Subject: servo motor for our feed axes

We build machine tools and need an AC servo motor for their feed axes, about 20,000 a year. It sits level on the machine, driving a feed screw, gearbox or pulley. It needs no holding brake.

It must give 1.3 kW: 8.34 N m continuously at 1500 rpm, 23.3 N m at peak and 3000 rpm at most. Our amplifier is of the 400 V class and supplies 5.4 A, or 14 A at peak. It expects 131,072 steps a turn, and the motor must pull at once from power-up, without hunting for its position. Slow feeds must run smoothly. The shaft end has to bear 686 N across and 343 N along, for 20,000 hours at 1500 rpm without regreasing.

The machine side is fixed. The flange is 130 mm square, with a 110 h7 pilot 6 mm high and holes for four M8 screws on a 145 mm circle. The shaft end is 22 h6 x 40 mm, its tip 58 mm ahead of the flange, with a 6 mm key and an M5 thread. Our cables carry MIL-DTL-5015 plugs, 18-10 for power and 20-29 for the encoder, and both come from above.

Please stay within 210 mm behind the flange, 120 mm above the shaft's axis with the sockets, and 11 kg. Coolant hits the motor from all sides and gear oil stands at the shaft, so it must be IP67. The air round it reaches 40 °C.

This is a middle-priced product: cost counts, but not before accuracy. It will be built by an electric motor maker. Their shop can't press parts together cold with more than 0.1 mm of interference. It has no machine for creasing film or card, so any such work is done by hand.

The designer's answer:

**What the shaft asks for**

I start at the shaft's tip, because 686 N across it is the worst load. With the front bearing's middle 11.5 mm behind the flange and the rear one's at 126, the span is 114.5 mm. The front bearing then takes 686 x 184 / 114.5 = 1,100 N, and the rear one 416 N. At the 22 mm shoulder the shaft bends under 686 x 40 = 27 N m, which is 26 MPa, or some 55 in the notch. That is little for C45 steel, which endures over 200, so the bearings decide and not the shaft.

A 6206 in front (30 x 62 x 16, rated 19.5 kN) carries 1,100 N across and 343 N along, plus 130 N of preload. That makes an equivalent load of about 1,460 N, or (19.5 / 1.46)³ = 2,400 million turns: 26,000 hours at 1500 rpm. A 6204 (12.8 kN) is enough behind: its load of about 0.5 kN gives over 100,000 hours.

One bearing must locate the shaft. If the rear one did, heat growth would move the customer's end of the shaft, so I fix the front one. Its outer ring is clamped between a bearing cover, a shim and a retainer plate, and a circlip holds its inner ring. The rear one slides in its seat against a wave washer, and a greased O-ring keeps it from creeping round.

**Torque inside a 130 mm square**

Eight poles on twelve teeth give short coil ends, one coil to each tooth. The stator is 120 mm outside, 81 in the bore and 72 long. Each phase has four coils of 48 turns, so 192 turns. I reckon on 0.85 T in the gap, from magnets 3.5 mm thick with 1 mm between them and the iron. The torque constant is then 3/√2 x 2 x 192 x 0.866 x 0.966 x 0.85 x 0.072 x 0.040 = 1.67 N m/A. Rated torque takes 5.0 A and peak torque 13.95 A, so the peak uses all that the amplifier gives. At 3000 rpm the motor generates 1.67/√3 x 314 = 303 V, before the winding's own drop under load.

The 0.966 is the price of smooth running. Cogging repeats every 15 degrees, so I set the magnets in two rows, offset by 7.5. Each row sits on its own sintered core, and the second core is the first turned end for end. The magnets are glued and wrapped in 0.3 mm of glass tape, which leaves 0.7 mm free in the gap. Two stainless discs close the rows and take balancing putty.

**Getting wire on the teeth**

A one-piece stator sheet has to be wound through its slot mouths at the bore. Those must then be wide enough for a winding needle, which adds cogging and leaves copper out of the slot. Twelve separate teeth wind easily, but the bore's roundness then hangs on twelve joints. I choose a toothed star, tied at the bore by 0.5 mm bridges, and a separate yoke ring. Coils wound on moulded bobbins slide on from outside, and the yoke closes round them. The bridges leak a little flux, which the torque sum leaves out.

The yoke goes on 150 K warmer than the star, so it clears the 45 degree bevels of the tooth tips by 0.07 mm. As it cools, the bevels centre it. Both sheets are 0.5 mm electrical steel, stamped from one strip, since the star drops out of the yoke's middle.

A folded film liner, PET faced with aramid, insulates each coil from the yoke and from its neighbours. Creased by hand at about 80 s each, twelve would cost 16 minutes a motor. That is a lot of labour for a middle-priced motor, so the liner is bought cut and ready creased, and the shop only folds it over the wound bobbin. A connection board lies on the bobbins and joins the coils in star. Filled resin, cast under vacuum, buries it all and leads the heat out.

**A housing that holds the stator hot**

The frame could be die-cast, but over 121 mm a draft of 1.5 degrees adds 3.2 mm of wall at one end. An extrusion in 6063 has the same section throughout, with its ribs, grooves and screw ports for nothing. Its corners are cut back, so that the machine's M8 screws have 8 mm from their centres to the frame.

Aluminium grows away from steel, so the fit has to be heavy: 0.18 mm at 20 °C. At 110 °C, 0.18 - 11.5e-6 x 120 x 90 leaves 0.06 at nominal size. But 0.18 is more than the shop can press cold, so the frame is heated to 180 °C, opens by 0.45 and drops over the stator with 0.27 to spare. A dog-point screw in a notch of the yoke clocks the stator.

Front shield, rear shield, bearing cover, pedestal and encoder cover are die-cast in A380, which 20,000 a year pays for, and machined only where they mate. The front shield carries pilot and bearing seat in one piece, held within 0.025 of each other. Four M6 screws, sunk 0.5 mm below the flange face, reach 13.5 mm into the frame.

**Keeping water and oil out**

O-rings seal both spigots and the bearing cover. Flat gaskets under pedestal and encoder cover are squeezed from 1.5 to 1.2 mm by cast feet, which stand metal on metal and carry the earth path. Screws that lead inside have an O-ring under the head. The lip seal, 30 x 47 x 7, turns its open side to the machine, so that the oil wets the lip.

**Reading 131,072 steps**

The simplest encoder is a disk on the motor shaft itself. But that shaft's end may move 0.1 mm with heat and 0.2 mm in the front bearing's play, and the array reads the disk across only 0.4 mm. So the encoder gets its own short shaft in two 6700 bearings, behind a metal bellows coupling. The disk has 2048 lines, each divided by 64. One sine and one cosine track a turn give the rotor's angle at power-up within about 2 degrees, which is 8 electrical and still 99% of the torque.

Housing, boards and dust ring form a unit that is built and centred aside. The two boards are joined by headers of 6 and 7 pins, so the upper one goes on one way only.

**Leads, assembly, service**

Three phase leads rise from the connection board through a silicone grommet, which also dams the resin, and are soldered to the power receptacle. The fourth goes to a lug on the frame. The encoder's lead has a keyed plug and lies in a loop, so the cover can be drawn off before it is unplugged.

The stator is wound, closed, shrunk in and potted. The rear shield goes on, then the rotor with the whole drive end slides in from the front in a jig, against the magnets' pull. Pedestal, encoder and cover follow. The encoder can be changed alone: a 6 mm hole in its housing lets a key reach the coupling, and slots in its foot phase it to the rotor. The potted stator can't be repaired.

**Check against the brief**

- Flange, pilot, shaft end and plugs: met, as given.
- Length behind the flange: met, 185 mm of 210. Height above the axis: met, 109 mm of 120. Mass: met, 9.6 kg of 11.
- Rated and peak torque: to be tested. The peak has no current in reserve. A field calculation must first show what saturation and the bridges take; if too much, the stack must grow.
- 3000 rpm: to be tested under load. The winding's inductive drop on top of the motor's own 303 V must be worked out beforehand.
- Shaft loads and bearing life: met by calculation, 26,000 hours. The grease's life beside a shield near 90 °C is to be reckoned and tested; under 20,000 hours, the bearings need a hotter grade of grease.
- Heat in 40 °C air: to be tested. The windings lose about 3 x 5.0² x 1.0 Ω x 1.4 = 105 W; the iron's loss and the temperatures must be worked out before release. Nothing insulates the encoder from the rear shield, so its chips, which aren't in the model yet, must be high-temperature grades like its light source and plug.
- Steps a turn and start without hunting: to be tested. By my estimate the 0.4 mm read gap can shrink to a few hundredths at the worst limits, so the deck and the disk's seat need closer limits, and it is measured on the first samples.
- Smooth slow feed and IP67: to be tested.
- Cost: not costed. The liners are where I looked first: bought ready creased, they spare the 16 minutes of creasing, but their price is still open.

Two more margins are thin. At the limits of both fits the stator's interference falls to about 0.10 mm, which is used up near 90 °C: yoke and bore must be held closer, so that it lasts to 110. And the coupling's 0.3 mm of endwise travel is all spoken for, so a coupling with more is needed.

design.py (build123d, millimetres) builds the pieces and their assembly, and ends with product, the parts list, where each made piece names the folder of its shop programs. Its other words: bodies: what moves as one, the first standing still; joins: how the copies of a body hold; joints: a tree, each at 0 in the pose drawn; cables: drawn only; order: each copy with the way it comes from, and how far; show: about six seconds of the product at work; stands: false if it is held, hung or bolted down; mounted: what a wall, door or bench holds; part_of: the larger machine; in_place: wound, tied or threaded where it sits; carries: the load of its use; yearly: how many are made in a year; spec: the ratings, loads, sizes and flows of such a product; drives: what moves each axis; tools: tool points with their payload; tolerances: datums, sizes and fits that matter, by piece. Part 1 of 3:

FILE: design.py
"""AC servo motor, 1.3 kW, 400 V, 130 mm flange: 8 poles, 12 coils, 17-bit optical encoder, oil seal, no brake.

Round pieces have the motor's axis as their Z, pointing to the rear, and Y upward. Angles are seen from the rear.
A size named ..._AT is a station: so far behind the flange face.
"""
import math

from build123d import *


# ---- Shop allowances
STOCK = 0.5  # on cast faces that are machined
DRAFT_OUT, DRAFT_IN, DRAFT_PLASTIC = 1.5, 3, 0.6
LEAD = 0.5  # lead-in chamfers
PLAY, FRAME_PLAY = 0.04, 0.07  # spigots, off the male diameter
BOND, SLIP = 0.02, 0.02  # play of a seat that is glued, and of one that is pushed together by hand
CLEARANCE = {2: 2.4, 2.5: 2.9, 3: 3.4, 4: 4.5, 5: 5.5, 6: 6.6}
PITCH = {2: 0.4, 2.5: 0.45, 3: 0.5, 4: 0.7, 5: 0.8, 6: 1}
GASKET_SHEET, GASKET = 1.5, 1.2  # as cut, and as squeezed down to the feet beside it
SHELL_GASKET_SHEET, SHELL_GASKET = 0.8, 0.65  # on a milled face: as sold, and as squeezed
CORD, GLAND_DEPTH, GLAND_WIDTH = 1.5, 1.2, 2  # O-rings, squeezed by a fifth

# ---- Fits: lower and upper limit, from the nominal size
PILOT_FIT, PILOT_POSITION, FRONT_SEAT_FIT = (-0.035, 0), 0.025, (0, 0.019)  # ISO 286 h7, running true to the bearing seat, and H6
END_FIT, JOURNAL_FIT, CORE_SEAT_FIT = (-0.013, 0), (0.002, 0.011), (0.034, 0.05)  # ISO 286 h6, k5 and r6
YOKE_FIT = (-0.04, 0.07)  # the frame keeps its grip when it is hot

# ---- Front shield: flange 130 with pilot 110 h7 and four holes for M8 on a circle of 145
FLANGE, FLANGE_CORNER, FLANGE_T = 130, 22, 12
AXIS_HEIGHT = FLANGE / 2
EAR_LAND, EAR_BEVEL = 4.5, 3.5
PILOT_D, PILOT_H = 110, 6
MOUNT_PCD, MOUNT_D, MOUNT_ANGLE = 145, 9, 45
TIE_M, TIE_R, TIE_ANGLE = 6, 66.5, 30  # the screws of both shields
TIE_SINK_D, TIE_SINK = 12, 6.5
RIM_SEAL_ID, RIM_SEAL_CORD, RIM_SEAL_BORE, RIM_SEAL_DEPTH = 101, 3.5, 107.6, 4.2
RECESS_D, RECESS_AT = 103, 2
WEB_T, SPIGOT_WALL, RIB_T = 4.5, 3.75, 3
FRONT_BOSS_D, CLAMP_BOSS_D = 70, 11
FRONT_SEAT_PLAY = 0.01  # the middle of H6
SEAT_LEAD = 0.4  # clears the root radius of the bearing cover's spigot
CRADLE_R0, CRADLE_R1, CRADLE_SIDE, CRADLE_L, CRADLE_H, CRADLE_RELIEF = 50.5, 55.5, 6.65, 6.5, 3, 1.5  # lugs that keep the retainer plate 0.3 loose on its holes
SAVER_R, SAVER_SLOT, SAVER_WALL, SAVER_DEPTH = 61.6, 3.2, 1.6, 6.5  # pockets that core out the flange
EAR_CORE_D, EAR_CORE_R, EAR_CORE_SPREAD = 5.5, 72, 8  # behind each ear, beside the seat of its screw

# ---- Frame
FRAME_AT, FRAME_LENGTH = 13, 121
FRAME_R, ARM_W = 64, 79
GROOVES = ((29, 33.3), (35, 37.8))  # from the middle of each side
GROOVE_DEEP, GROOVE_SHALLOW = 8, 2  # shallow above a screw port
BEAD_R, BEAD_H, BEAD_PITCH = 0.6, 0.4, 1.8
LEDGE_BEADS, CORNER_BEADS = 7, 8
EXTRUDED_BORE, REGISTER_D = 117.5, 120.5
STOP_BORE, STOP_L, RELIEF_W = 118, 3, 1.5  # the stator's shoulder, and the relief before it
PORT_D, PORT_THREAD = TIE_M - PITCH[TIE_M], 16
WINDOW_W, WINDOW_L, WINDOW_R, WINDOW_AT = 24, 11, 4.5, 116.5  # way of the phase leads
WINDOW_SINK, WINDOW_SINK_W = 1.5, 1  # takes the grommet's lip, below the leads' bends
GROMMET_WALL, GROMMET_L, GROMMET_LIP, GROMMET_TIGHT = 1.4, 5, 1, 0.4
LOCK_M, LOCK_L, LOCK_DOG_D, LOCK_DOG_L, LOCK_AT = 5, 6, 3.5, 1.25, 100  # set flush beforehand, it is the key that clocks the stator
LOCK_NOTCH_W, LOCK_NOTCH_DEPTH = 6, 1.2  # 1.2 degrees of play each way, which the resin fills
RESIN_KEY_AT, RESIN_KEY_W, RESIN_KEY_D = 31, 3, 122  # groove in which the potting holds the stator endwise
EARTH_M, EARTH_X, EARTH_AT, LUG_T, LUG_L, LUG_BARREL, LUG_ANGLE = 4, -12.1, 106.4, 0.8, 9.2, 3.4, 55  # the lug points away from the solder cups
WASHER_T = 0.5
LABEL_W, LABEL_L, LABEL_T, LABEL_AT, FILM_MARGIN = 26, 40, 0.1, 54, 3

# ---- Bearings: bore, outside, width
FRONT_BEARING, FRONT_BEARING_AT = (30, 62, 16), 3.5  # 6206, locating
REAR_BEARING, REAR_BEARING_AT = (20, 47, 14), 119  # 6204, floating
ENCODER_BEARING, SPACER_ID, SPACER_L = (10, 15, 4), 13.3, 2.5  # 6700, a pair back to back, with a spacer between the outer rings only
FRONT_BOSS_AT, JOURNAL_END_AT = FRONT_BEARING_AT + FRONT_BEARING[2], REAR_BEARING_AT + REAR_BEARING[2] + LEAD
SHIM_ID, SHIM_T = 50, 0.2  # picked from 0.1 to 0.4 at assembly, so that the retainer plate nips the outer ring as it seats on the shield
WAVE_FREE, WAVE_GAP, WAVE_T, WAVE_OD, WAVE_ID, WAVES, WAVE_BITE = 3.8, 2, 0.46, 46.5, 39, 4, 0.15
CLIP_T, CLIP_GROOVE_D, CLIP_GROOVE_W = 1.5, 28.6, 1.6  # DIN 471 for a shaft of 30

# ---- Bearing cover and retainer plate
COVER_D, COVER_LAND_D = 101.8, 102.6
SEAL_OD, SEAL_W, SEAL_STOP_D, SEAL_STOP_T = 47, 7, 42, 1.5  # DIN 3760, 30 x 47 x 7
COVER_RELIEF_D = 55
POCKETS, POCKET_R0, POCKET_R1, POCKET_DEPTH, POCKET_CORNER, POCKET_RIB = 12, 26.2, 47, 3, 3, 3.5
POCKET_DRAFT, POCKET_BLEND = 15, 1.5
CLAMP_M, CLAMP_R, CLAMP_ANGLE, CLAMP_PAD_R, CLAMP_RIB = 5, 44.5, 60, 10, 6
CLAMP_SINK_D, CLAMP_SINK = 10, 5.5
RETAINER_T, RETAINER_ID, RETAINER_OD, RETAINER_LOBE = 5, 54, 72, 17

# ---- Shaft: end 22 h6 x 40 with a key to DIN 6885 and a tapped centre to DIN 332
TIP_AT, END_D, END_L = -58, 22, 40
KEY_W, KEY_H, KEY_L, KEYWAY_DEPTH, KEY_AT = 6, 6, 25, 3.5, -42.5
END_M, END_THREAD, END_CONE_D = 5, 12, 7
SEAL_TRACK_D = 29.97
CORE_SEAT_D, CORE_LEAD_D, COLLAR_D, COLLAR_T, REAR_SHOULDER_D = 36, 35.6, 39, 3, 26
TAIL_D, TAIL_L, FLAT_DEPTH, FLAT_L = 6, 6, 0.5, 5.5
TAIL_AT = JOURNAL_END_AT + TAIL_L
ROTOR_KEY_W, ROTOR_KEY_H, ROTOR_KEY_L, ROTOR_KEYWAY_DEPTH, HUB_KEYWAY_DEPTH = 10, 8, 63, 5, 3.3
BEARING_TIGHT, CORE_TIGHT = 0.01, 0.04

# ---- Stator: a toothed star in a yoke ring, 4 coils in series a phase, in star
STACK_AT, SHEET_T, SHEETS = 38, 0.5, 144  # a sheet with its varnish; the die gauges the strip, and counts out 72 within 0.25
STACK = SHEETS * SHEET_T
STACK_MID = STACK_AT + STACK / 2
STATOR_OD, STATOR_BORE = 120, 81
STATOR_TIGHT = 0.18  # shrink fit: the frame at 180 C gives 0.27 of play; 0.06 is still tight at 110 C, and holds 380 N m
TEETH, TOOTH_W, TOOTH_BEVEL, BRIDGE_T = 12, 11, 1.3, 0.5
SHOE_R, SHOE_W, SHOE_ANGLE = 42, 14, 13.5
YOKE_R, PUNCH_CORNER = 53, 0.4
TOOTH_TIP_R = YOKE_R + TOOTH_BEVEL
BOBBIN_H, BOBBIN_WALL, BOBBIN_L, BOBBIN_PLAY, BOBBIN_END_PLAY = 10.6, 1, 90, 0.2, 0.8
BOBBIN_W = (21.7, 26.8)  # flanges at the shoe and at the yoke
POST_X, POST_T, POST_L, POST_R0, POST_R1, POST_PLAY = 4, 1.4, 2.6, 56.9, 58.2, 0.1  # each bobbin's post in its notch of the connection board
COIL_BUILD = (4.2, 6.6)  # the winding's depth at the two flanges
LINER_T, LINER_L, LINER_GAP, LINER_SKIRT, LINER_PLAY = 0.25, 84, 0.1, 1, 0.2  # gap: to the middle of the slot; skirt: past the inner flange
TURNS, WIRE_D, WIRE_END_R, WIRE_END_X, WIRE_END_L = 48, 0.9, 50, 3.5, 2.6
STAR_BOARD_AT = STACK_MID + BOBBIN_L / 2  # it lies on the bobbins
STAR_BOARD_ID, STAR_BOARD_OD, BOARD_T, WIRE_HOLE = 83, 116, 1.6, 1.2
PHASE_PAD_R, PHASE_PAD_ANGLES, PHASE_HOLE, PHASE_LEAD_D = 54.5, (81, 90, 99), 1.7, 2  # the pads keep 4.1 from the frame
PHASE_AT, LEAD_BEND = STAR_BOARD_AT - PHASE_LEAD_D / 2, 3 * PHASE_LEAD_D
POTTING_ID, POTTING_AT, POTTING_END_AT = 82.6, 26.5, 123.2  # it buries the board and all its joints

# ---- Rotor: two rows of crowned magnets, offset against cogging
POLES, ROW_OFFSET = 8, 7.5
ROW_L = STACK / 2
CORE_D, CORE_RIB_W, CORE_RIB_H = 72, 1.5, 0.8
BALANCE_D, BALANCE_T, BALANCE_HOLE, BALANCE_R = 76, 3, 6, 29
MAGNET_T, MAGNET_EDGE, MAGNET_ARC, WRAP_T = 3.5, 1.3, 42, 0.3

# ---- Rear shield, from its joint face
REAR_AT = FRAME_AT + FRAME_LENGTH
REAR_T, REAR_SPIGOT_L, REAR_WEB_Z, REAR_BOSS_D = 5, 6, 0.5, 55
CAP_BOSS_D, FOOT_BOSS_D, TAIL_HOLE = 8.5, 7, 18
CREEP_RING_Z, CREEP_GLAND_DEPTH = -8, 1.35  # a greased O-ring, squeezed by a tenth, keeps the floating outer ring from creeping round
ENCODER_RECESS = 1

# ---- Encoder, from its foot
ENCODER_AT = REAR_AT + REAR_T - ENCODER_RECESS
FOOT_D, FOOT_T, FOOT_M, FOOT_R, FOOT_SWING, FOOT_THREAD = 80, 4, 3, 36.2, 6, 7
SKIRT_D, SKIRT_WALL, DECK_Z, DECK_T, DECK_STEP, KEY_HOLE = 62, 2.5, 26.5, 4, 1, 6
HUB_BOSS_D, HUB_STOP_D, HUB_STOP_T = 21, 13.6, 1
COUPLING_D, COUPLING_L, COUPLING_M, COUPLING_SCREW_IN = 15, 18, 3, 3.5
BELLOWS_ID, BELLOWS_WALL, BELLOWS_FOLDS, BELLOWS_BEND = 9, 0.1, 4, 0.25
COUPLING_AT = JOURNAL_END_AT  # it stops on the end of the rear journal
COUPLING_SCREWS = (COUPLING_SCREW_IN, COUPLING_L - COUPLING_SCREW_IN)
HUB_SHOULDER_D, HUB_SHOULDER_T, HUB_D = 11.4, 0.5, 19
# Read head, for 2048 lines of 54 um pitch on a disk of 39.
# The light is parallel within 1 degree, so it blurs a line by 14 um over the gap and leaves nine tenths of the contrast.
DISK_D, DISK_BORE, DISK_T, DISK_PLAY, TRACK_R = 39, 8, 1, 0.1, 17.5
DETECTOR_T, SENSOR_H, SENSOR_GAP = 1, 0.9, 0.4
DISK_Z = DECK_Z + DETECTOR_T + SENSOR_H + SENSOR_GAP
RING_ID, RING_WALL, RING_TOP_Z = 59, 1.5, 36.5
RING_M, RING_SCREW_R, RING_ANGLES, RING_BOSS_D, RING_THREAD, RING_BOSS_L = 2.5, 26.5, (30, 150, 210, 330), 5.6, 5.5, 9
LED_D, LED_FLANGE_D, LED_FLANGE_T, LED_CAN_H, LED_PITCH, LENS_D, LENS_H = 4.7, 5.4, 0.4, 4.2, 2.54, 4, 1.3  # TO-46 can with its collimating lens
LED_Z, LED_BOSS_D, LED_BOSS_Z, LED_BRIDGE_W = 36, 8, 31.2, 6.4
DETECTOR_R, DETECTOR_NEAR, DETECTOR_W = 29, 11.8, 38
DETECTOR_M, DETECTOR_SCREW_X, DETECTOR_SCREW_Y = 2, 15.5, -19.5
DOWEL_D, DOWEL_L, DOWEL_X, DOWEL_Y, DOWEL_HOLE = 2, 6, 16, -14.5, 2.05  # they set the array on its tracks
HEADER_Y, HEADER_PITCH, HEADER_HOLE = -22.8, 1.27, 0.65
HEADER_X, HEADER_PINS = (-7.8, 8.1), (6, 7)  # unlike pin counts key the main board: it goes on one way only
MAIN_BOARD_D, LED_HOLE, BOARD_SCREW_HOLE = 62, 0.7, {2: 2.2, 2.5: 2.7}
SOCKET_Y, SOCKET_PINS, SOCKET_PITCH, SOCKET_HOLE = 17, 5, 2, 0.8  # Molex Micro-Latch

# ---- Encoder cover, from its joint face
CAP_AT, END_AT = REAR_AT + REAR_T + GASKET, 185
CAP_BORE, CAP_WALL, CAP_RIM_W, CAP_RIM_T = 80.6, 3, 4.5, 5
CAP_M, CAP_SCREW_R, CAP_ANGLE, CAP_LUG_D, CAP_FOOT_D, CAP_THREAD = 4, 48.5, 45, 11, 7.8, 7.2
TOWER_W, TOWER_TOP, TOWER_ROOF = 43, 65, 5

# ---- Pedestal and receptacles to MIL-DTL-5015: flange, hole spacing, thread, rear barrel
POWER_AT, SIGNAL_AT = 112, 164
POWER_SHELL = (35, 27, 28.6, 25.4)  # shell 18, thread 1 1/8-18 UNEF
SIGNAL_SHELL = (38, 29.4, 31.8, 28.6)  # shell 20, thread 1 1/4-18 UNEF
SHELL_FLANGE_T, SHELL_H, SHELL_BACK, CUP_L, SHELL_M, SHELL_PLAY = 3, 19, 11.5, 4, 3, 0.6
POWER_PIN = 4  # from the middle, both ways
POWER_KEY_TURN = -90  # insert 18-10 has its key between D and A: turned to the side, it puts A, B and C over the phase leads and D over the earth lead
PEDESTAL_H, PEDESTAL_TOP, PEDESTAL_FOOT, PEDESTAL_STEP, PEDESTAL_CORNER = 19.5, 38, 40.5, 5, 2
PEDESTAL_ROOM, PEDESTAL_DECK, PEDESTAL_POST_R, PEDESTAL_FOOT_D, PEDESTAL_COLLAR_D = 34, 3, 3.6, 6.8, 28.4
PEDESTAL_GASKET = 42


def lean(height, degrees):
    return height * math.tan(math.radians(degrees))


def polar(r, degrees):
    return r * math.cos(math.radians(degrees)), r * math.sin(math.radians(degrees))


def circle_of(r, count, first=0):
    return [polar(r, first + 360 * k / count) for k in range(count)]


def square_of(side):
    return [(sx * side / 2, sy * side / 2) for sx, sy in ((1, 1), (-1, 1), (-1, -1), (1, -1))]


def row_of(count, pitch, y):
    return [((k - (count - 1) / 2) * pitch, y) for k in range(count)]


def level(z):
    return Plane.XY.offset(z)


def half_section(points):
    """A sketch to revolve about Z, through corners (r, z) or (r, z, radius)."""
    with BuildSketch() as outline:
        Polygon(*[p[:2] for p in points], align=None)
        if outline.faces()[0].normal_at().Z < 0:
            Polygon(*[p[:2] for p in points[::-1]], align=None, mode=Mode.REPLACE)
        for r, z, radius in (p for p in points if len(p) == 3):
            fillet(outline.vertices().sort_by_distance((r, z, 0))[0], radius)
    return Plane.XZ * outline.sketch


def drafted(outline, height, degrees):
    """The outline drawn up (or down) by that height, narrowing by the draft as it goes; a negative draft widens it."""
    bodies = []
    for face in outline.faces():
        with BuildPart() as body:
            extrude(face, amount=height, dir=(0, 0, 1))
            draft([f for f in body.faces() if abs(f.normal_at().Z) < 0.01], level(face.center().Z), math.copysign(1, height) * degrees)
        bodies.append(body.part)
    return bodies


def rounds(spots, d, z):
    """A sketch of like circles at that level."""
    with BuildSketch(level(z)) as circles:
        with Locations(spots):
            Circle(d / 2)
    return circles.sketch


def sunk(outline, depth, floor_radius, degrees=DRAFT_IN):
    """The rooms of cast pockets, with their draft and a radius round each floor."""
    rooms = drafted(outline, depth, degrees)
    return [room.fillet(floor_radius, room.faces().sort_by(Axis.Z)[0 if depth < 0 else -1].edges()) for room in rooms]


def ribbed(r0, r1, count, rib, bosses, corner, screw_rib=None):
    """A sketch of the pockets between two walls and their radial ribs; bosses are (spots, diameter), and the ribs of the cover's screws may be wider."""
    with BuildSketch() as pockets:
        Circle(r1)
        Circle(r0, mode=Mode.SUBTRACT)
        with PolarLocations(r1, count):
            Rectangle(2 * (r1 - r0) + 2, rib, mode=Mode.SUBTRACT)
        if screw_rib:
            with PolarLocations(r1, len(CLAMPS), CLAMP_ANGLE):
                Rectangle(2 * (r1 - r0) + 2, screw_rib, mode=Mode.SUBTRACT)
        for spots, d in bosses:
            with Locations(spots):
                Circle(d / 2, mode=Mode.SUBTRACT)
        fillet(pockets.vertices(), corner)
    return pockets.sketch


def blind_hole(d, depth, drill_depth):
    """Half section of a tapped hole that runs down from z = 0, with its drill's point."""
    core = (d - PITCH[d]) / 2
    return half_section([(0, 0), (d / 2, 0), (d / 2, -depth), (core, -depth), (core, -drill_depth), (0, -drill_depth - lean(core, 20))])


def tapped(d, depth):
    """The room of a blind tapped hole, drilled three pitches deeper than its thread."""
    with BuildPart() as hole:
        revolve(blind_hole(d, depth, depth + 3 * PITCH[d]), Axis.Z)
    return hole.part


TIES = circle_of(TIE_R, 4, TIE_ANGLE)
MOUNTS = circle_of(MOUNT_PCD / 2, 4, MOUNT_ANGLE)
CLAMPS = circle_of(CLAMP_R, 3, CLAMP_ANGLE)
CAP_SCREWS = circle_of(CAP_SCREW_R, 4, CAP_ANGLE)
FOOT_SCREWS = circle_of(FOOT_R, 4)
RING_SCREWS = [polar(RING_SCREW_R, angle) for angle in RING_ANGLES]
DETECTOR_SCREWS = [(side * DETECTOR_SCREW_X, DETECTOR_SCREW_Y) for side in (-1, 1)]
DOWELS = [(side * DOWEL_X, DOWEL_Y) for side in (-1, 1)]
HEADERS = [(x, HEADER_Y) for x in HEADER_X]
HEADER_ROWS = [[(x + dx, y) for dx, y in row_of(pins, HEADER_PITCH, HEADER_Y)] for x, pins in zip(HEADER_X, HEADER_PINS)]
HEADER_HOLES = [hole for row in HEADER_ROWS for hole in row]
SOCKET_HOLES = row_of(SOCKET_PINS, SOCKET_PITCH, SOCKET_Y)
LED_HOLES = row_of(2, LED_PITCH, -TRACK_R)
PHASE_PADS = [polar(PHASE_PAD_R, angle) for angle in PHASE_PAD_ANGLES]
TOOTH_ANGLES = [90 + 360 * k / TEETH for k in range(TEETH)]
SPIGOT_R, GLAND_R = (REGISTER_D - FRAME_PLAY) / 2, REGISTER_D / 2 - GLAND_DEPTH
SWING_R = FLANGE * 0.65  # clears the corners
FRONT_GLAND_AT, REAR_GLAND_Z = FRAME_AT + 3.5, -3


# ================================================================ Housing

def cross_outline():
    """The outline that frame and shields share: four arms on a round, the corners free for the mounting screws."""
    with BuildSketch() as outline:
        Circle(FRAME_R + BEAD_H)
        RectangleRounded(FLANGE, ARM_W + 2 * BEAD_H, 1.5)
        RectangleRounded(ARM_W + 2 * BEAD_H, FLANGE, 1.5)
    return outline.sketch


def metal_savers():
    """Pockets in the back of the flange, outside the O-ring and mostly under the frame's end"""
    with BuildSketch() as pockets:
        Rectangle(FLANGE, ARM_W - 2 * SAVER_WALL)
        Rectangle(ARM_W - 2 * SAVER_WALL, FLANGE)
        Circle(SAVER_R + SAVER_SLOT)
        Rectangle(FLANGE - 2 * SAVER_WALL, FLANGE - 2 * SAVER_WALL, mode=Mode.INTERSECT)
        Circle(SAVER_R, mode=Mode.SUBTRACT)
        with Locations(TIES):
            Circle(TIE_SINK_D / 2 + SAVER_WALL, mode=Mode.SUBTRACT)
        fillet(pockets.vertices(), 1.2)
    return pockets.sketch


def cradle_lugs():
    with BuildSketch() as lugs:
        with PolarLocations(CRADLE_R0 + CRADLE_L / 2, len(CLAMPS), CLAMP_ANGLE):
            with Locations((0, CRADLE_SIDE), (0, -CRADLE_SIDE)):
                RectangleRounded(CRADLE_L, RIB_T, 1.2)
    return lugs.sketch


def front_shield_casting():
    seat, web, top = FRONT_BEARING[1] / 2 - STOCK / 2, RECESS_AT + WEB_T, FRONT_BOSS_AT + STOCK
    floor, ring, joint = RECESS_AT - STOCK, SPIGOT_R - SPIGOT_WALL, FRAME_AT + STOCK
    with BuildPart() as casting:
        # Flange, bevelled behind its ears
        with BuildSketch(level(-STOCK)):
            RectangleRounded(FLANGE, FLANGE, FLANGE_CORNER)
        extrude(amount=EAR_LAND + STOCK, taper=DRAFT_OUT)
        extrude(casting.faces().sort_by(Axis.Z)[-1], amount=FLANGE_T - EAR_LAND, taper=math.degrees(math.atan2(EAR_BEVEL, FLANGE_T - EAR_LAND)))
        # Plate that closes the frame's grooves
        extrude(level(-STOCK) * cross_outline(), amount=joint + STOCK, taper=DRAFT_OUT)
        Cylinder(ring + 1, 2 * top, mode=Mode.SUBTRACT)
        # Pilot, bearing boss and spigot
        revolve(half_section([
            (seat - lean(top - floor, DRAFT_OUT), floor), (seat, top), (SPIGOT_R + STOCK, top), (SPIGOT_R + STOCK + lean(top - joint, DRAFT_OUT), joint, 0.6), (FRAME_R - 1, joint),
            (FRAME_R - 1, -STOCK), (PILOT_D / 2 + STOCK + lean(PILOT_H, DRAFT_OUT), -STOCK, 0.6), (PILOT_D / 2 + STOCK, -PILOT_H - STOCK),
            (RECESS_D / 2 - STOCK, -PILOT_H - STOCK), (RECESS_D / 2 - STOCK - lean(PILOT_H + RECESS_AT, DRAFT_IN), floor, 0.6)]), Axis.Z)
        # Six ribs, three of them with a boss for the cover's screws
        add(sunk(level(top) * ribbed(FRONT_BOSS_D / 2, ring, 6, RIB_T, [(CLAMPS, CLAMP_BOSS_D)], 2), web - top, 1, DRAFT_OUT), mode=Mode.SUBTRACT)
        # Two lugs cradle each lobe of the retainer plate, and the ribs stand back under its tip
        slope = lean(CRADLE_RELIEF, 30)
        revolve(half_section([(CRADLE_R0 - slope, top), (CRADLE_R0, top - CRADLE_RELIEF), (CRADLE_R1, top - CRADLE_RELIEF), (CRADLE_R1 + slope, top)]), Axis.Z, mode=Mode.SUBTRACT)
        add(drafted(level(web) * cradle_lugs(), top + CRADLE_H - web, DRAFT_OUT))
        add(sunk(level(joint) * metal_savers(), -SAVER_DEPTH, 0.6, DRAFT_OUT), mode=Mode.SUBTRACT)
        for way in (1, -1):
            add(sunk(rounds(circle_of(EAR_CORE_R, 4, MOUNT_ANGLE + way * EAR_CORE_SPREAD), EAR_CORE_D, FLANGE_T), -SAVER_DEPTH, 1), mode=Mode.SUBTRACT)
        # Cored leads of the holes
        add(sunk(rounds(TIES, TIE_SINK_D - STOCK, -STOCK), TIE_SINK, 0.6), mode=Mode.SUBTRACT)
        for spots, d, depth in ((MOUNTS, MOUNT_D, FLANGE_T), (TIES, CLEARANCE[TIE_M], joint)):
            add(drafted(rounds(spots, d - STOCK, -STOCK), depth + STOCK, DRAFT_IN), mode=Mode.SUBTRACT)
        add(drafted(rounds(CLAMPS, CLEARANCE[CLAMP_M] - STOCK, top), floor - top, DRAFT_OUT), mode=Mode.SUBTRACT)
    return casting.part


# Turned outlines, as (r, z), each in the way that the tool runs
RIM_SEAL_FLOOR, FRONT_SEAT_R = RIM_SEAL_DEPTH - PILOT_H, (FRONT_BEARING[1] + FRONT_SEAT_PLAY) / 2
FRONT_PILOT = [(PILOT_D / 2 - 0.4, -PILOT_H), (PILOT_D / 2 - 0.01, 0.4 - PILOT_H), (PILOT_D / 2 - 0.01, 0), (SWING_R, 0)]
FRONT_RECESS = [(RIM_SEAL_BORE / 2 + 0.3, -PILOT_H), (RIM_SEAL_BORE / 2, LEAD - PILOT_H), (RIM_SEAL_BORE / 2, RIM_SEAL_FLOOR), (RECESS_D / 2, RIM_SEAL_FLOOR),
                (RECESS_D / 2, RECESS_AT), (FRONT_SEAT_R + SEAT_LEAD, RECESS_AT), (FRONT_SEAT_R, RECESS_AT + SEAT_LEAD)]
CRADLE_AT = FRONT_BOSS_AT + CRADLE_H
FRONT_SEAT = [(CRADLE_R0 + LEAD, CRADLE_AT), (CRADLE_R0 + LEAD, FRONT_BOSS_AT), (FRONT_SEAT_R + LEAD, FRONT_BOSS_AT), (FRONT_SEAT_R, FRONT_BOSS_AT - LEAD), FRONT_RECESS[-1]]
FRONT_SPIGOT = [(CRADLE_R1 - LEAD, CRADLE_AT), (CRADLE_R1 - LEAD, FRONT_BOSS_AT), (SPIGOT_R - LEAD, FRONT_BOSS_AT), (SPIGOT_R, FRONT_BOSS_AT - 2 * LEAD), (SPIGOT_R, FRAME_AT), (SWING_R, FRAME_AT)]


def make_front_shield():
    with BuildPart() as shield:
        add(front_shield_casting())
        revolve(half_section(FRONT_PILOT[::-1] + FRONT_RECESS[:-1] + FRONT_SEAT[::-1] + FRONT_SPIGOT), Axis.Z, mode=Mode.INTERSECT)
        with BuildSketch(level(FRONT_GLAND_AT)):  # O-ring groove
            Circle(SPIGOT_R + 1)
            Circle(GLAND_R, mode=Mode.SUBTRACT)
        extrude(amount=GLAND_WIDTH / 2, both=True, mode=Mode.SUBTRACT)
        with Locations([Location((x, y, 0), (180, 0, 0)) for x, y in TIES]):
            CounterBoreHole(CLEARANCE[TIE_M] / 2, TIE_SINK_D / 2, TIE_SINK, FRAME_AT)
        with Locations(MOUNTS):
            Hole(MOUNT_D / 2)
        with Locations(CLAMPS):
            Hole(CLEARANCE[CLAMP_M] / 2)
    return shield.part


SEAL_AT = -PILOT_H
SEAL_STOP_AT = SEAL_AT + SEAL_W
COVER_SPIGOT_R, SHIM_AT = (FRONT_BEARING[1] - PLAY) / 2, FRONT_BEARING_AT - SHIM_T
COVER_BACK = [(COVER_SPIGOT_R - 0.2, SHIM_AT), (COVER_SPIGOT_R, SHIM_AT - 0.2), (COVER_SPIGOT_R, RECESS_AT), (COVER_LAND_D / 2 - LEAD, RECESS_AT),
              (COVER_LAND_D / 2, RECESS_AT - LEAD), (COVER_LAND_D / 2, RIM_SEAL_FLOOR)]
COVER_RIM = [(COVER_D / 2 - 0.3, SEAL_AT), (COVER_D / 2, SEAL_AT + LEAD), (COVER_D / 2, RIM_SEAL_FLOOR), (COVER_LAND_D / 2, RIM_SEAL_FLOOR)]
COVER_RELIEF = [(COVER_RELIEF_D / 2, SHIM_AT), (COVER_RELIEF_D / 2, SEAL_STOP_AT + SEAL_STOP_T), (SEAL_STOP_D / 2, SEAL_STOP_AT + SEAL_STOP_T)]
COVER_SEAL_SEAT = [(SEAL_OD / 2 + 0.3, SEAL_AT), (SEAL_OD / 2, SEAL_AT + 2 * 0.3), (SEAL_OD / 2, SEAL_STOP_AT), (SEAL_STOP_D / 2, SEAL_STOP_AT), (SEAL_STOP_D / 2, SEAL_STOP_AT + SEAL_STOP_T)]


def bearing_cover_casting():
    back, top, stop = RECESS_AT + STOCK, SHIM_AT + STOCK, SEAL_STOP_AT + SEAL_STOP_T + STOCK
    bore, relief, hole, rim = SEAL_OD / 2 - STOCK, COVER_RELIEF_D / 2 - STOCK, SEAL_STOP_D / 2 - STOCK, COVER_LAND_D / 2 + STOCK
    with BuildPart() as casting:
        revolve(half_section([
            (bore, SEAL_AT), (rim - lean(back - SEAL_AT, DRAFT_OUT), SEAL_AT), (rim, back),
            (COVER_SPIGOT_R + STOCK + lean(top - back, DRAFT_IN), back, 0.6), (COVER_SPIGOT_R + STOCK, top), (relief, top), (relief - lean(top - stop, DRAFT_IN), stop, 0.6),
            (hole - lean(SEAL_STOP_T + 2 * STOCK, DRAFT_IN), stop), (hole, SEAL_STOP_AT - STOCK), (bore - lean(SEAL_W - STOCK, DRAFT_IN), SEAL_STOP_AT - STOCK, 0.6)]), Axis.Z)
        # Twelve pockets between radial ribs, which widen round the screws
        pockets = ribbed(POCKET_R0, POCKET_R1, POCKETS, POCKET_RIB, [(CLAMPS, 2 * CLAMP_PAD_R)], POCKET_CORNER, CLAMP_RIB)
        add(sunk(level(SEAL_AT) * pockets, POCKET_DEPTH, POCKET_BLEND, POCKET_DRAFT), mode=Mode.SUBTRACT)
        # Cored leads of the counterbores
        add(sunk(rounds(CLAMPS, CLAMP_SINK_D - STOCK, SEAL_AT), CLAMP_SINK - STOCK, 0.6), mode=Mode.SUBTRACT)
    return casting.part


def make_bearing_cover():
    with BuildPart() as cover:
        add(bearing_cover_casting())
        revolve(half_section(COVER_RIM[:-1] + COVER_BACK[::-1] + COVER_RELIEF[:-1] + COVER_SEAL_SEAT[::-1]), Axis.Z, mode=Mode.INTERSECT)
        with Locations([Location((x, y, SEAL_AT), (180, 0, 0)) for x, y in CLAMPS]):
            CounterBoreHole(CLEARANCE[CLAMP_M] / 2, CLAMP_SINK_D / 2, CLAMP_SINK)
    return cover.part


def make_retainer_plate():
    """Clamps the front bearing's outer ring against the bearing cover"""
    with BuildPart() as plate:
        with BuildSketch() as outline:
            Circle(RETAINER_OD / 2)
            with PolarLocations(CLAMP_R / 2, 3, CLAMP_ANGLE):
                SlotCenterToCenter(CLAMP_R, RETAINER_LOBE)
            fillet([v for v in outline.vertices() if abs(Vector(v).length - RETAINER_OD / 2) < 0.01 and abs(v.Y) > 0.01], 6)
        extrude(amount=RETAINER_T)
        Hole(RETAINER_ID / 2)
        with Locations(CLAMPS):
            Hole(CLAMP_M / 2)
    return plate.part


def frame_section():
    """The extruded profile. Each side has deep grooves at one edge, and shallow ones over its screw port at the other."""
    with BuildSketch() as side:
        for near, far in GROOVES:
            for way, depth in ((1, GROOVE_SHALLOW), (-1, GROOVE_DEEP)):
                with Locations((FLANGE / 2, way * (near + far) / 2)):
                    RectangleRounded(2 * depth, far - near, 0.6)
                with Locations((FLANGE / 2 - depth - BEAD_R + BEAD_H, way * (near + far) / 2)):
                    Circle(BEAD_R, mode=Mode.SUBTRACT)
    with BuildSketch() as beads:
        with Locations([(FLANGE / 2 - 2.5 - k * BEAD_PITCH, way * (ARM_W / 2 + BEAD_H - BEAD_R)) for k in range(LEDGE_BEADS) for way in (1, -1)]):
            Circle(BEAD_R)
        with Locations([polar(FRAME_R + BEAD_H - BEAD_R, MOUNT_ANGLE + math.degrees((k - (CORNER_BEADS - 1) / 2) * BEAD_PITCH / FRAME_R)) for k in range(CORNER_BEADS)]):
            Circle(BEAD_R)
    with BuildSketch() as section:
        Circle(FRAME_R)
        RectangleRounded(FLANGE, ARM_W, 0.6)
        RectangleRounded(ARM_W, FLANGE, 0.6)
        with PolarLocations(0, 4):
            add(side.sketch, mode=Mode.SUBTRACT)
            add(beads.sketch)
        Circle(EXTRUDED_BORE / 2, mode=Mode.SUBTRACT)
        with Locations(TIES):
            Circle(PORT_D / 2, mode=Mode.SUBTRACT)
    return section.sketch


STATOR_SEAT_R = (STATOR_OD - STATOR_TIGHT) / 2
SEAT_FROM, SEAT_TO = STACK_AT - FRAME_AT, STACK_AT + STACK - FRAME_AT
FRAME_FRONT_BORE = [(REGISTER_D / 2 + LEAD, 0), (REGISTER_D / 2, 2 * LEAD), (REGISTER_D / 2, SEAT_FROM - 2 * LEAD), (STATOR_SEAT_R, SEAT_FROM), (STATOR_SEAT_R, SEAT_TO),
                    (STOP_BORE / 2, SEAT_TO), (STOP_BORE / 2, SEAT_TO + STOP_L)]
FRAME_REAR_BORE = [(REGISTER_D / 2 + LEAD, FRAME_LENGTH), (REGISTER_D / 2, FRAME_LENGTH - 2 * LEAD), (REGISTER_D / 2, SEAT_TO + STOP_L), FRAME_FRONT_BORE[-1]]
PEDESTAL_SCREWS = [(x, POWER_AT - FRAME_AT + z) for x, z in square_of(POWER_SHELL[1])]


def window_outline(grown=0):
    with BuildSketch() as outline:
        RectangleRounded(WINDOW_W + 2 * grown, WINDOW_L + 2 * grown, WINDOW_R + grown)
    return outline.sketch


def make_frame():
    with BuildPart() as frame:
        extrude(frame_section(), amount=FRAME_LENGTH)
        # Registers of the shields, and the stator's seat with its shoulder
        revolve(half_section([(0, 0)] + FRAME_FRONT_BORE + FRAME_REAR_BORE[-2::-1] + [(0, FRAME_LENGTH)]), Axis.Z, mode=Mode.SUBTRACT)
        with Locations((0, 0, SEAT_TO - RELIEF_W / 2)):
            Cylinder(REGISTER_D / 2, RELIEF_W, mode=Mode.SUBTRACT)
        with Locations((0, 0, RESIN_KEY_AT - FRAME_AT)):
            Cylinder(RESIN_KEY_D / 2, RESIN_KEY_W, mode=Mode.SUBTRACT)
        with Locations([(x, y, z) for x, y in TIES for z in (0, FRAME_LENGTH)]):
            Hole(TIE_M / 2, PORT_THREAD)
        # Under the pedestal: window, screw holes, earth point, lock of the stator
        with BuildSketch(Plane.XZ.offset(-FLANGE / 2)):
            with Locations((0, WINDOW_AT - FRAME_AT)):
                add(window_outline())
            with Locations(PEDESTAL_SCREWS):
                Circle(SHELL_M / 2)
            with Locations((EARTH_X, EARTH_AT - FRAME_AT)):
                Circle(EARTH_M / 2)
            with Locations((0, LOCK_AT - FRAME_AT)):
                Circle(LOCK_M / 2)
        extrude(amount=FLANGE / 8, mode=Mode.SUBTRACT)
        with BuildSketch(Plane.XZ.offset(-FLANGE / 2)):
            with Locations((0, WINDOW_AT - FRAME_AT)):
                add(window_outline(WINDOW_SINK_W))
        extrude(amount=WINDOW_SINK, mode=Mode.SUBTRACT)
    return frame.part


REAR_SEAT_Z = REAR_BEARING_AT - REAR_AT
REAR_FLOOR_Z = REAR_SEAT_Z + REAR_BEARING[2] + WAVE_GAP
REAR_SEAT_R = (REAR_BEARING[1] + SLIP) / 2
REAR_SEAT = [(REAR_SEAT_R + LEAD, REAR_SEAT_Z), (REAR_SEAT_R, REAR_SEAT_Z + LEAD), (REAR_SEAT_R, REAR_FLOOR_Z), (TAIL_HOLE / 2, REAR_FLOOR_Z), (TAIL_HOLE / 2, REAR_T - ENCODER_RECESS)]
REAR_SPIGOT = [(SPIGOT_R - LEAD, -REAR_SPIGOT_L), (SPIGOT_R, 2 * LEAD - REAR_SPIGOT_L), (SPIGOT_R, 0), (SWING_R, 0)]
REAR_RECESS = [(FOOT_D / 2 + 0.3, REAR_T), (FOOT_D / 2, REAR_T - 0.3), (FOOT_D / 2, REAR_T - ENCODER_RECESS), (TAIL_HOLE / 2, REAR_T - ENCODER_RECESS)]


def rear_shield_casting():
    back, ring, seat = REAR_T + STOCK, SPIGOT_R - SPIGOT_WALL, REAR_SEAT_R - STOCK / 2
    floor, recess, hole = REAR_FLOOR_Z - STOCK, REAR_T - ENCODER_RECESS + STOCK, TAIL_HOLE / 2 - STOCK
    boss = REAR_BOSS_D / 2 + lean(-REAR_SPIGOT_L - REAR_SEAT_Z, DRAFT_IN)
    with BuildPart() as casting:
        extrude(level(-STOCK) * cross_outline(), amount=back + STOCK, taper=DRAFT_OUT)
        Cylinder(ring + 1, 3 * back, mode=Mode.SUBTRACT)
        # Bearing boss and spigot
        revolve(half_section([
            (hole, floor), (seat - lean(floor - REAR_SEAT_Z, DRAFT_OUT), floor, 0.6), (seat, REAR_SEAT_Z), (REAR_BOSS_D / 2, REAR_SEAT_Z), (boss, -REAR_SPIGOT_L),
            (SPIGOT_R + STOCK, -REAR_SPIGOT_L), (SPIGOT_R + STOCK + lean(REAR_SPIGOT_L, DRAFT_OUT), -STOCK, 0.6), (FRAME_R - 1, -STOCK), (FRAME_R - 1, back),
            (FOOT_D / 2 - STOCK, back), (FOOT_D / 2 - 3 * STOCK, recess, 1), (hole - lean(recess - floor, DRAFT_IN), recess)]), Axis.Z)
        # Eight ribs, each with the boss of a screw
        pockets = ribbed(boss, ring, 8, RIB_T, [(CAP_SCREWS, CAP_BOSS_D), (FOOT_SCREWS, FOOT_BOSS_D)], 1.4)
        add(sunk(level(-REAR_SPIGOT_L) * pockets, REAR_WEB_Z + REAR_SPIGOT_L, 0.7), mode=Mode.SUBTRACT)
    return casting.part


def make_rear_shield():
    with BuildPart() as shield:
        add(rear_shield_casting())
        uncut = [(REAR_SEAT[0][0], REAR_SEAT_Z - 1), (REAR_SPIGOT[0][0], REAR_SEAT_Z - 1)]
        revolve(half_section(REAR_SEAT[::-1] + uncut + REAR_SPIGOT + [(SWING_R, REAR_T)] + REAR_RECESS[:-1]), Axis.Z, mode=Mode.INTERSECT)
        with Locations((0, 0, CREEP_RING_Z)):
            Cylinder(REAR_BEARING[1] / 2 + CREEP_GLAND_DEPTH, GLAND_WIDTH, mode=Mode.SUBTRACT)
        with BuildSketch(level(REAR_GLAND_Z)):  # O-ring groove
            Circle(SPIGOT_R + 1)
            Circle(GLAND_R, mode=Mode.SUBTRACT)
        extrude(amount=GLAND_WIDTH / 2, both=True, mode=Mode.SUBTRACT)
        with Locations(TIES):
            Hole(CLEARANCE[TIE_M] / 2)
        with Locations([(x, y, REAR_T) for x, y in CAP_SCREWS]):
            add(tapped(CAP_M, CAP_THREAD), mode=Mode.SUBTRACT)
        with Locations([(x, y, REAR_T - ENCODER_RECESS) for x, y in FOOT_SCREWS]):
            add(tapped(FOOT_M, FOOT_THREAD), mode=Mode.SUBTRACT)
    return shield.part


def pedestal_room():
    """The opening under the pedestal, less the posts of its four screws."""
    with BuildSketch() as room:
        Rectangle(PEDESTAL_ROOM, PEDESTAL_ROOM)
        with Locations(square_of(POWER_SHELL[1] + PEDESTAL_ROOM / 2)):
            RectangleRounded(PEDESTAL_ROOM / 2 + 2 * PEDESTAL_POST_R, PEDESTAL_ROOM / 2 + 2 * PEDESTAL_POST_R, PEDESTAL_POST_R, mode=Mode.SUBTRACT)
        fillet([v for v in room.vertices() if max(abs(v.X), abs(v.Y)) > PEDESTAL_ROOM / 2 - 0.01], 1.5)
    return room.sketch


def make_pedestal():
    body = PEDESTAL_TOP + 2 * lean(PEDESTAL_H, DRAFT_OUT)
    with BuildPart() as pedestal:
        with BuildSketch():
            RectangleRounded(body, body, PEDESTAL_CORNER)
        extrude(amount=PEDESTAL_H, taper=DRAFT_OUT)
        fillet(pedestal.faces().sort_by(Axis.Z)[-1].edges(), 0.6)
        # Foot, sloping in to the body
        with BuildSketch():
            RectangleRounded(PEDESTAL_FOOT, PEDESTAL_FOOT, PEDESTAL_CORNER + 0.7)
        foot = extrude(amount=PEDESTAL_STEP, taper=DRAFT_OUT)
        extrude(foot.faces().sort_by(Axis.Z)[-1], amount=1.5, taper=35)
        # Four feet stand on the frame: they set the gasket's squeeze and earth the pedestal
        add(drafted(rounds(square_of(POWER_SHELL[1]), PEDESTAL_FOOT_D, 0), -GASKET, DRAFT_IN))
        # The receptacle's flange seats on a collar inside its gasket, so that the screws clamp metal on metal
        add(drafted(rounds([(0, 0)], PEDESTAL_COLLAR_D, PEDESTAL_H), GASKET, DRAFT_IN))
        # Room of the leads, the receptacle's hole and the cored screw holes
        add(sunk(pedestal_room(), PEDESTAL_H - PEDESTAL_DECK, 0.7, DRAFT_OUT), mode=Mode.SUBTRACT)
        add(drafted(rounds([(0, 0)], POWER_SHELL[3] + SHELL_PLAY, PEDESTAL_H + GASKET), -PEDESTAL_DECK - GASKET, -DRAFT_IN), mode=Mode.SUBTRACT)
        add(drafted(rounds(square_of(POWER_SHELL[1]), CLEARANCE[SHELL_M], PEDESTAL_H), -PEDESTAL_H - GASKET, -DRAFT_OUT), mode=Mode.SUBTRACT)
    return pedestal.part


def make_pedestal_gasket():
    """A plain frame, located by the pedestal's feet."""
    with BuildPart() as gasket:
        with BuildSketch():
            RectangleRounded(PEDESTAL_GASKET, PEDESTAL_GASKET, 1)
            RectangleRounded(POWER_SHELL[1] + 2 * PEDESTAL_POST_R, POWER_SHELL[1] + 2 * PEDESTAL_POST_R, PEDESTAL_POST_R, mode=Mode.SUBTRACT)
        extrude(amount=GASKET_SHEET)
    return gasket.part


GROMMET_Y = FLANGE / 2 - WINDOW_SINK


def make_lead_grommet():
    """A cup that plugs the frame's window against the resin. Its floor grips the phase leads, whose holes are drawn as stretched"""
    with BuildPart() as grommet:
        extrude(window_outline(WINDOW_SINK_W + GROMMET_TIGHT / 2), amount=GROMMET_LIP)
        extrude(window_outline(GROMMET_TIGHT / 2), amount=-GROMMET_L)
        chamfer(grommet.faces().sort_by(Axis.Z)[0].edges(), 0.4)
        add(sunk(level(GROMMET_LIP) * window_outline(GROMMET_TIGHT / 2 - GROMMET_WALL), GROMMET_WALL - GROMMET_L - GROMMET_LIP, 0.5, DRAFT_PLASTIC), mode=Mode.SUBTRACT)
        with Locations([(x, WINDOW_AT - PHASE_AT) for x, _ in PHASE_PADS]):
            Hole(PHASE_LEAD_D / 2)
    return grommet.part


CAP_L, CAP_RIM_TOWER = END_AT - CAP_AT, TOWER_W + 2 * (CAP_RIM_W - CAP_WALL)
TOWER_CAST = TOWER_TOP + STOCK + lean(CAP_L, DRAFT_OUT)
SIGNAL_SCREWS = [(x, SIGNAL_AT - CAP_AT + z) for x, z in square_of(SIGNAL_SHELL[1])]


def keyhole(r, width, top, corner):
    """The encoder cover's outline: a round with the receptacle's tower on top."""
    with BuildSketch() as outline:
        Circle(r)
        RectangleRounded(width, top, corner, align=(Align.CENTER, Align.MIN))
        fillet([v for v in outline.vertices() if abs(abs(v.X) - width / 2) < 0.01 and v.Y < r], 3)
    return outline.sketch


def cap_room():
    return keyhole(CAP_BORE / 2, TOWER_W - 2 * CAP_WALL, TOWER_TOP - TOWER_ROOF, 3)


def cap_rim():
    with BuildSketch() as rim:
        add(keyhole(CAP_BORE / 2 + CAP_RIM_W, CAP_RIM_TOWER, TOWER_CAST, 3))
        with PolarLocations(CAP_SCREW_R / 2, 4, CAP_ANGLE):
            SlotCenterToCenter(CAP_SCREW_R, CAP_LUG_D)
    return rim.sketch

def signal_core():
    """The hole of the encoder's receptacle, which a slide forms."""
    r, height = (SIGNAL_SHELL[3] + SHELL_PLAY) / 2, TOWER_ROOF + 5
    with BuildPart() as core:
        with Locations(Plane((0, TOWER_TOP - TOWER_ROOF - 2, SIGNAL_AT - CAP_AT), z_dir=(0, 1, 0))):
            Cone(r, r + lean(height, DRAFT_IN), height, align=(Align.CENTER, Align.CENTER, Align.MIN))
    return core.part


def encoder_cover_casting():
    with BuildPart() as casting:
        extrude(keyhole(CAP_BORE / 2 + CAP_WALL, TOWER_W + 1, TOWER_CAST, 3), amount=CAP_L, taper=DRAFT_OUT)
        fillet(casting.faces().sort_by(Axis.Z)[-1].edges(), 1.2)
        extrude(cap_rim(), amount=CAP_RIM_T, taper=DRAFT_OUT)
        add(sunk(cap_room(), CAP_L - CAP_WALL, 1, DRAFT_OUT), mode=Mode.SUBTRACT)
        add(signal_core(), mode=Mode.SUBTRACT)
        # A foot under each lug stands on the rear shield: it sets the gasket's squeeze and earths the cover
        add(drafted(rounds(CAP_SCREWS, CAP_FOOT_D, 0), -GASKET, DRAFT_IN))
        add(drafted(rounds(CAP_SCREWS, CLEARANCE[CAP_M], CAP_RIM_T), -CAP_RIM_T - GASKET, -DRAFT_IN), mode=Mode.SUBTRACT)
    return casting.part


def make_encoder_cover():
    with BuildPart() as cap:
        add(encoder_cover_casting())
        split(bisect_by=Plane.XZ.offset(-TOWER_TOP))
        with BuildSketch(Plane.XZ.offset(-TOWER_TOP)):
            with Locations(SIGNAL_SCREWS):
                Circle(SHELL_M / 2)
        extrude(amount=TOWER_ROOF + 3, mode=Mode.SUBTRACT)
    return cap.part


def make_cover_gasket():
    """Under the encoder cover, inside its feet"""
    with BuildPart() as gasket:
        with BuildSketch():
            add(keyhole(CAP_SCREW_R - CAP_FOOT_D / 2 - 0.2, CAP_RIM_TOWER, TOWER_TOP - STOCK, 3))
            add(cap_room(), mode=Mode.SUBTRACT)
        extrude(amount=GASKET_SHEET)
    return gasket.part


def make_nameplate():
    with BuildPart() as plate:
        with BuildSketch():
            RectangleRounded(LABEL_W, LABEL_L, 1)
        extrude(amount=LABEL_T)
    return plate.part


def make_nameplate_film():
    """Keeps coolant off the nameplate. Its margin is rubbed down on the frame, and drawn flat"""
    with BuildPart() as film:
        with BuildSketch():
            RectangleRounded(LABEL_W + 2 * FILM_MARGIN, LABEL_L + 2 * FILM_MARGIN, 0.5)
        extrude(amount=LABEL_T)
    return film.part


# ================================================================ Stator

def star_outline():
    """Twelve teeth, tied at the bore by thin bridges. Their bevelled tips centre themselves in the yoke as it cools."""
    bridge = STATOR_BORE / 2 + BRIDGE_T
    flank = [polar(bridge - BRIDGE_T / 2, SHOE_ANGLE + 0.5), (SHOE_R, SHOE_W / 2), (SHOE_R, TOOTH_W / 2), (YOKE_R, TOOTH_W / 2), (TOOTH_TIP_R, TOOTH_W / 2 - TOOTH_BEVEL)]
    with BuildSketch() as tooth:
        Polygon((0, 0), *[(u, -v) for u, v in flank], *flank[::-1], align=None)
        fillet(tooth.vertices().group_by(Axis.X)[-1], PUNCH_CORNER)
    with BuildSketch() as star:
        Circle(bridge)
        with PolarLocations(0, TEETH):
            add(tooth.sketch)
    return star.sketch


def yoke_outside():
    with BuildSketch() as outline:
        Circle(STATOR_OD / 2)
        with Locations((0, STATOR_OD / 2)):  # it clocks the stack, and takes the dog of the lock screw
            RectangleRounded(LOCK_NOTCH_W, 2 * LOCK_NOTCH_DEPTH, PUNCH_CORNER, mode=Mode.SUBTRACT)
    return outline.sketch


def make_star_sheet():
    """Blanked from the middle of its yoke sheet"""
    with BuildPart() as sheet:
        extrude(star_outline(), amount=SHEET_T)
        Hole(STATOR_BORE / 2)
    return sheet.part


def make_yoke_sheet():
    """The ring that closes round the wound teeth; one cut makes their tips and its notches"""
    with BuildPart() as sheet:
        with BuildSketch():
            add(yoke_outside())
            RegularPolygon(YOKE_R, TEETH, major_radius=False, rotation=180 / TEETH, mode=Mode.SUBTRACT)
            add(star_outline(), mode=Mode.SUBTRACT)
        extrude(amount=SHEET_T)
    return sheet.part


PASSAGE_W, PASSAGE_L = TOOTH_W + BOBBIN_PLAY, STACK + BOBBIN_END_PLAY
BARREL_W, BARREL_L, BARREL_CORNER = PASSAGE_W + 2 * BOBBIN_WALL, PASSAGE_L + 2.4 * BOBBIN_WALL, 1.5
FLANGE_EDGE = BOBBIN_WALL - 0.1
FLANGE_ROOT = FLANGE_EDGE + lean(BOBBIN_W[1] / 2, DRAFT_PLASTIC)
POST_Z = POST_R0 - SHOE_R


def bobbin_rib(x, thickness, corners):
    """A drafted rib on the outer flange, through corners (y, z)."""
    with BuildPart() as rib:
        with BuildSketch(Plane.YZ.offset(x)):
            Polygon(*corners, align=None)
        extrude(amount=thickness / 2, both=True)
        draft(rib.faces().filter_by(Axis.X), level(BOBBIN_H), DRAFT_PLASTIC)
    return rib.part


def bobbin_guides():
    """In front two ramps, which lead the yoke's notch on to the tooth; behind, the post of the connection board."""
    end, mouth, top, crest = BOBBIN_L / 2, -PASSAGE_L / 2, POST_R1 - SHOE_R, TOOTH_TIP_R - SHOE_R - 0.05
    ramp = [(-end, BOBBIN_H), (mouth, BOBBIN_H), (mouth - 0.1, crest), (mouth - 2, crest), (0.1 - end, BOBBIN_H + 0.3)]
    post = [(end - POST_L, BOBBIN_H), (end - 0.1, BOBBIN_H), (end, POST_Z), (end + BOARD_T, POST_Z), (end + BOARD_T - 0.1, top), (end - POST_L + 0.5, top)]
    return [bobbin_rib(x, BOBBIN_WALL, ramp) for x, _ in row_of(2, TOOTH_W - 2 * TOOTH_BEVEL - BOBBIN_WALL, 0)] + [bobbin_rib(POST_X, POST_T, post)]


def make_bobbin():
    """Z runs out along the tooth, Y along the stack to the rear"""
    with BuildPart() as bobbin:
        with BuildSketch():
            RectangleRounded(BARREL_W, BARREL_L, BARREL_CORNER)
        extrude(amount=BOBBIN_H)
        # Flanges, thinner toward their edges
        for width, z, way in ((BOBBIN_W[0], 0, 1), (BOBBIN_W[1], BOBBIN_H, -1)):
            with BuildSketch(Plane.XZ):
                corners = [(-width / 2, z), (width / 2, z), (width / 2, z + way * FLANGE_EDGE), (0, z + way * FLANGE_ROOT), (-width / 2, z + way * FLANGE_EDGE)]
                Polygon(*corners[::way], align=None)
            extrude(amount=BOBBIN_L / 2, both=True)
        with BuildSketch():
            Rectangle(PASSAGE_W + 2 * lean(BOBBIN_H, DRAFT_PLASTIC), PASSAGE_L + 2 * lean(BOBBIN_H, DRAFT_PLASTIC))
        extrude(amount=BOBBIN_H, taper=DRAFT_PLASTIC, mode=Mode.SUBTRACT)
        add(bobbin_guides())
    return bobbin.part


SLOT_ANGLE = 180 / TEETH
LINER_SLOT_W, LINER_SLOT_END = PASSAGE_W + 2 * LINER_PLAY, PASSAGE_L / 2 + LINER_PLAY


def liner_x(z, gap):
    """Half the width, at that height of the bobbin, of what keeps that gap from the middle of the slots."""
    return lean(SHOE_R + z, SLOT_ANGLE) - gap / math.cos(math.radians(SLOT_ANGLE))


def liner_section(grown):
    """The room inside the slot liner, or with its thickness grown on."""
    gap, top = LINER_GAP + LINER_T - grown, BOBBIN_H + grown
    with BuildSketch(Plane.XZ) as section:
        side = [(liner_x(z, gap), z) for z in (-LINER_SKIRT, top)]
        Polygon(*side, *[(-x, z) for x, z in side[::-1]], align=None)
        fillet(section.vertices().group_by(Axis.Y)[-1], LINER_T + grown)
    return section.sketch


def make_slot_liner():
    """Bought ready creased, and folded over a wound bobbin: one layer lies under the yoke, with 7 of creepage behind the flange, and two between the phases"""
    with BuildPart() as liner:
        extrude(liner_section(LINER_T), amount=LINER_L / 2, both=True)
        extrude(liner_section(0), amount=LINER_L / 2, both=True, mode=Mode.SUBTRACT)
        with BuildSketch(level(BOBBIN_H)):  # way of the tooth and the ramps
            with Locations((0, LINER_SLOT_END)):
                RectangleRounded(LINER_SLOT_W, LINER_L, 0.5, align=(Align.CENTER, Align.MAX))
        extrude(amount=LINER_T, mode=Mode.SUBTRACT)
    return liner.part


def winding():
    """A coil's outside, deeper toward the yoke, with both wire ends."""
    with BuildPart() as coil:
        for z, build in zip((FLANGE_ROOT, BOBBIN_H - FLANGE_ROOT), COIL_BUILD):
            with BuildSketch(level(z)):
                RectangleRounded(BARREL_W + 2 * build, BARREL_L + 2 * build, BARREL_CORNER + build)
        loft(ruled=True)
        with BuildSketch(Plane.XZ.offset(-BARREL_L / 2 - 1)):
            with Locations(row_of(2, 2 * WIRE_END_X, WIRE_END_R - SHOE_R)):
                Circle(WIRE_D / 2)
        extrude(amount=(BARREL_L - BOBBIN_L) / 2 + 1 - WIRE_END_L)
    return coil.part


def make_coil():
    """Wound on its bobbin"""
    with BuildPart() as coil:
        add(winding())
        with BuildSketch():
            RectangleRounded(BARREL_W, BARREL_L, BARREL_CORNER)
        extrude(amount=BOBBIN_H, mode=Mode.SUBTRACT)
    return coil.part


def on_tooth(angle):
    """A bobbin's place, from the middle of the stack."""
    return Rot(0, 0, angle - 90) * Pos(0, SHOE_R, 0) * Rot(90, 0, 0) * Rot(0, 180, 0)


def make_potting():
    """Filled resin, cast under vacuum in the upright frame round a mandrel: it fills the winding, buries the connection board and leads the heat to the frame"""
    with BuildPart() as pole:
        add(winding())
        add(bobbin_guides())
        for width, z in ((BOBBIN_W[0], 0), (BOBBIN_W[1], BOBBIN_H - FLANGE_ROOT)):
            with Locations((0, 0, z + FLANGE_ROOT / 2)):
                Box(width, BOBBIN_L, FLANGE_ROOT)
        add(make_slot_liner())
        with Locations((0, 0, BOBBIN_H)):
            Box(TOOTH_W, STACK, YOKE_R - SHOE_R)
    with BuildPart() as resin:
        bore = [(r, z + FRAME_AT) for r, z in FRAME_FRONT_BORE[2:] + FRAME_REAR_BORE[2:3]]
        outline = [(POTTING_ID / 2, POTTING_AT), (REGISTER_D / 2, POTTING_AT), *bore, (REGISTER_D / 2, POTTING_END_AT), (POTTING_ID / 2, POTTING_END_AT)]
        revolve(half_section([(r, z - STACK_MID) for r, z in outline]), Axis.Z)
        with BuildSketch(level(RESIN_KEY_AT - STACK_MID)):
            Circle(RESIN_KEY_D / 2)
            Circle(YOKE_R, mode=Mode.SUBTRACT)
        extrude(amount=RESIN_KEY_W / 2, both=True)
        with BuildSketch():  # the iron, and the narrow gaps behind the shoes
            add(yoke_outside())
            RegularPolygon(YOKE_R, TEETH, major_radius=False, rotation=180 / TEETH, mode=Mode.SUBTRACT)
            RegularPolygon(SHOE_R, TEETH, major_radius=False, rotation=180 / TEETH)
        extrude(amount=STACK / 2, both=True, mode=Mode.SUBTRACT)
        with Locations([on_tooth(angle) for angle in TOOTH_ANGLES]):
            add(pole.part, mode=Mode.SUBTRACT)
        with Locations((0, 0, STAR_BOARD_AT - STACK_MID)):
            add(make_tube(STAR_BOARD_ID, STAR_BOARD_OD, BOARD_T), mode=Mode.SUBTRACT)
        # The lock screw's dog, the grommet and the phase leads
        with Locations((0, FLANGE / 2 - LOCK_L / 2, LOCK_AT - STACK_MID)):
            Cylinder(LOCK_DOG_D / 2, LOCK_L, rotation=(90, 0, 0), mode=Mode.SUBTRACT)
        with BuildSketch(Plane.XZ.offset(-GROMMET_Y)):
            with Locations((0, WINDOW_AT - STACK_MID)):
                add(window_outline(GROMMET_TIGHT / 2))
        extrude(amount=GROMMET_L, mode=Mode.SUBTRACT)
        with Locations([(x, y + GROMMET_L - PHASE_HOLE / 2, PHASE_AT - STACK_MID) for x, y in PHASE_PADS]):
            Box(PHASE_LEAD_D, 2 * GROMMET_L, PHASE_LEAD_D, mode=Mode.SUBTRACT)
    return resin.part


def wire_ends(angle):
    """Where the start and the finish of the coil at that angle meet the connection board."""
    x, y = polar(WIRE_END_R, angle)
    return [(x + dx, y + dy) for dx, dy in (polar(WIRE_END_X, angle - 90), polar(WIRE_END_X, angle + 90))]
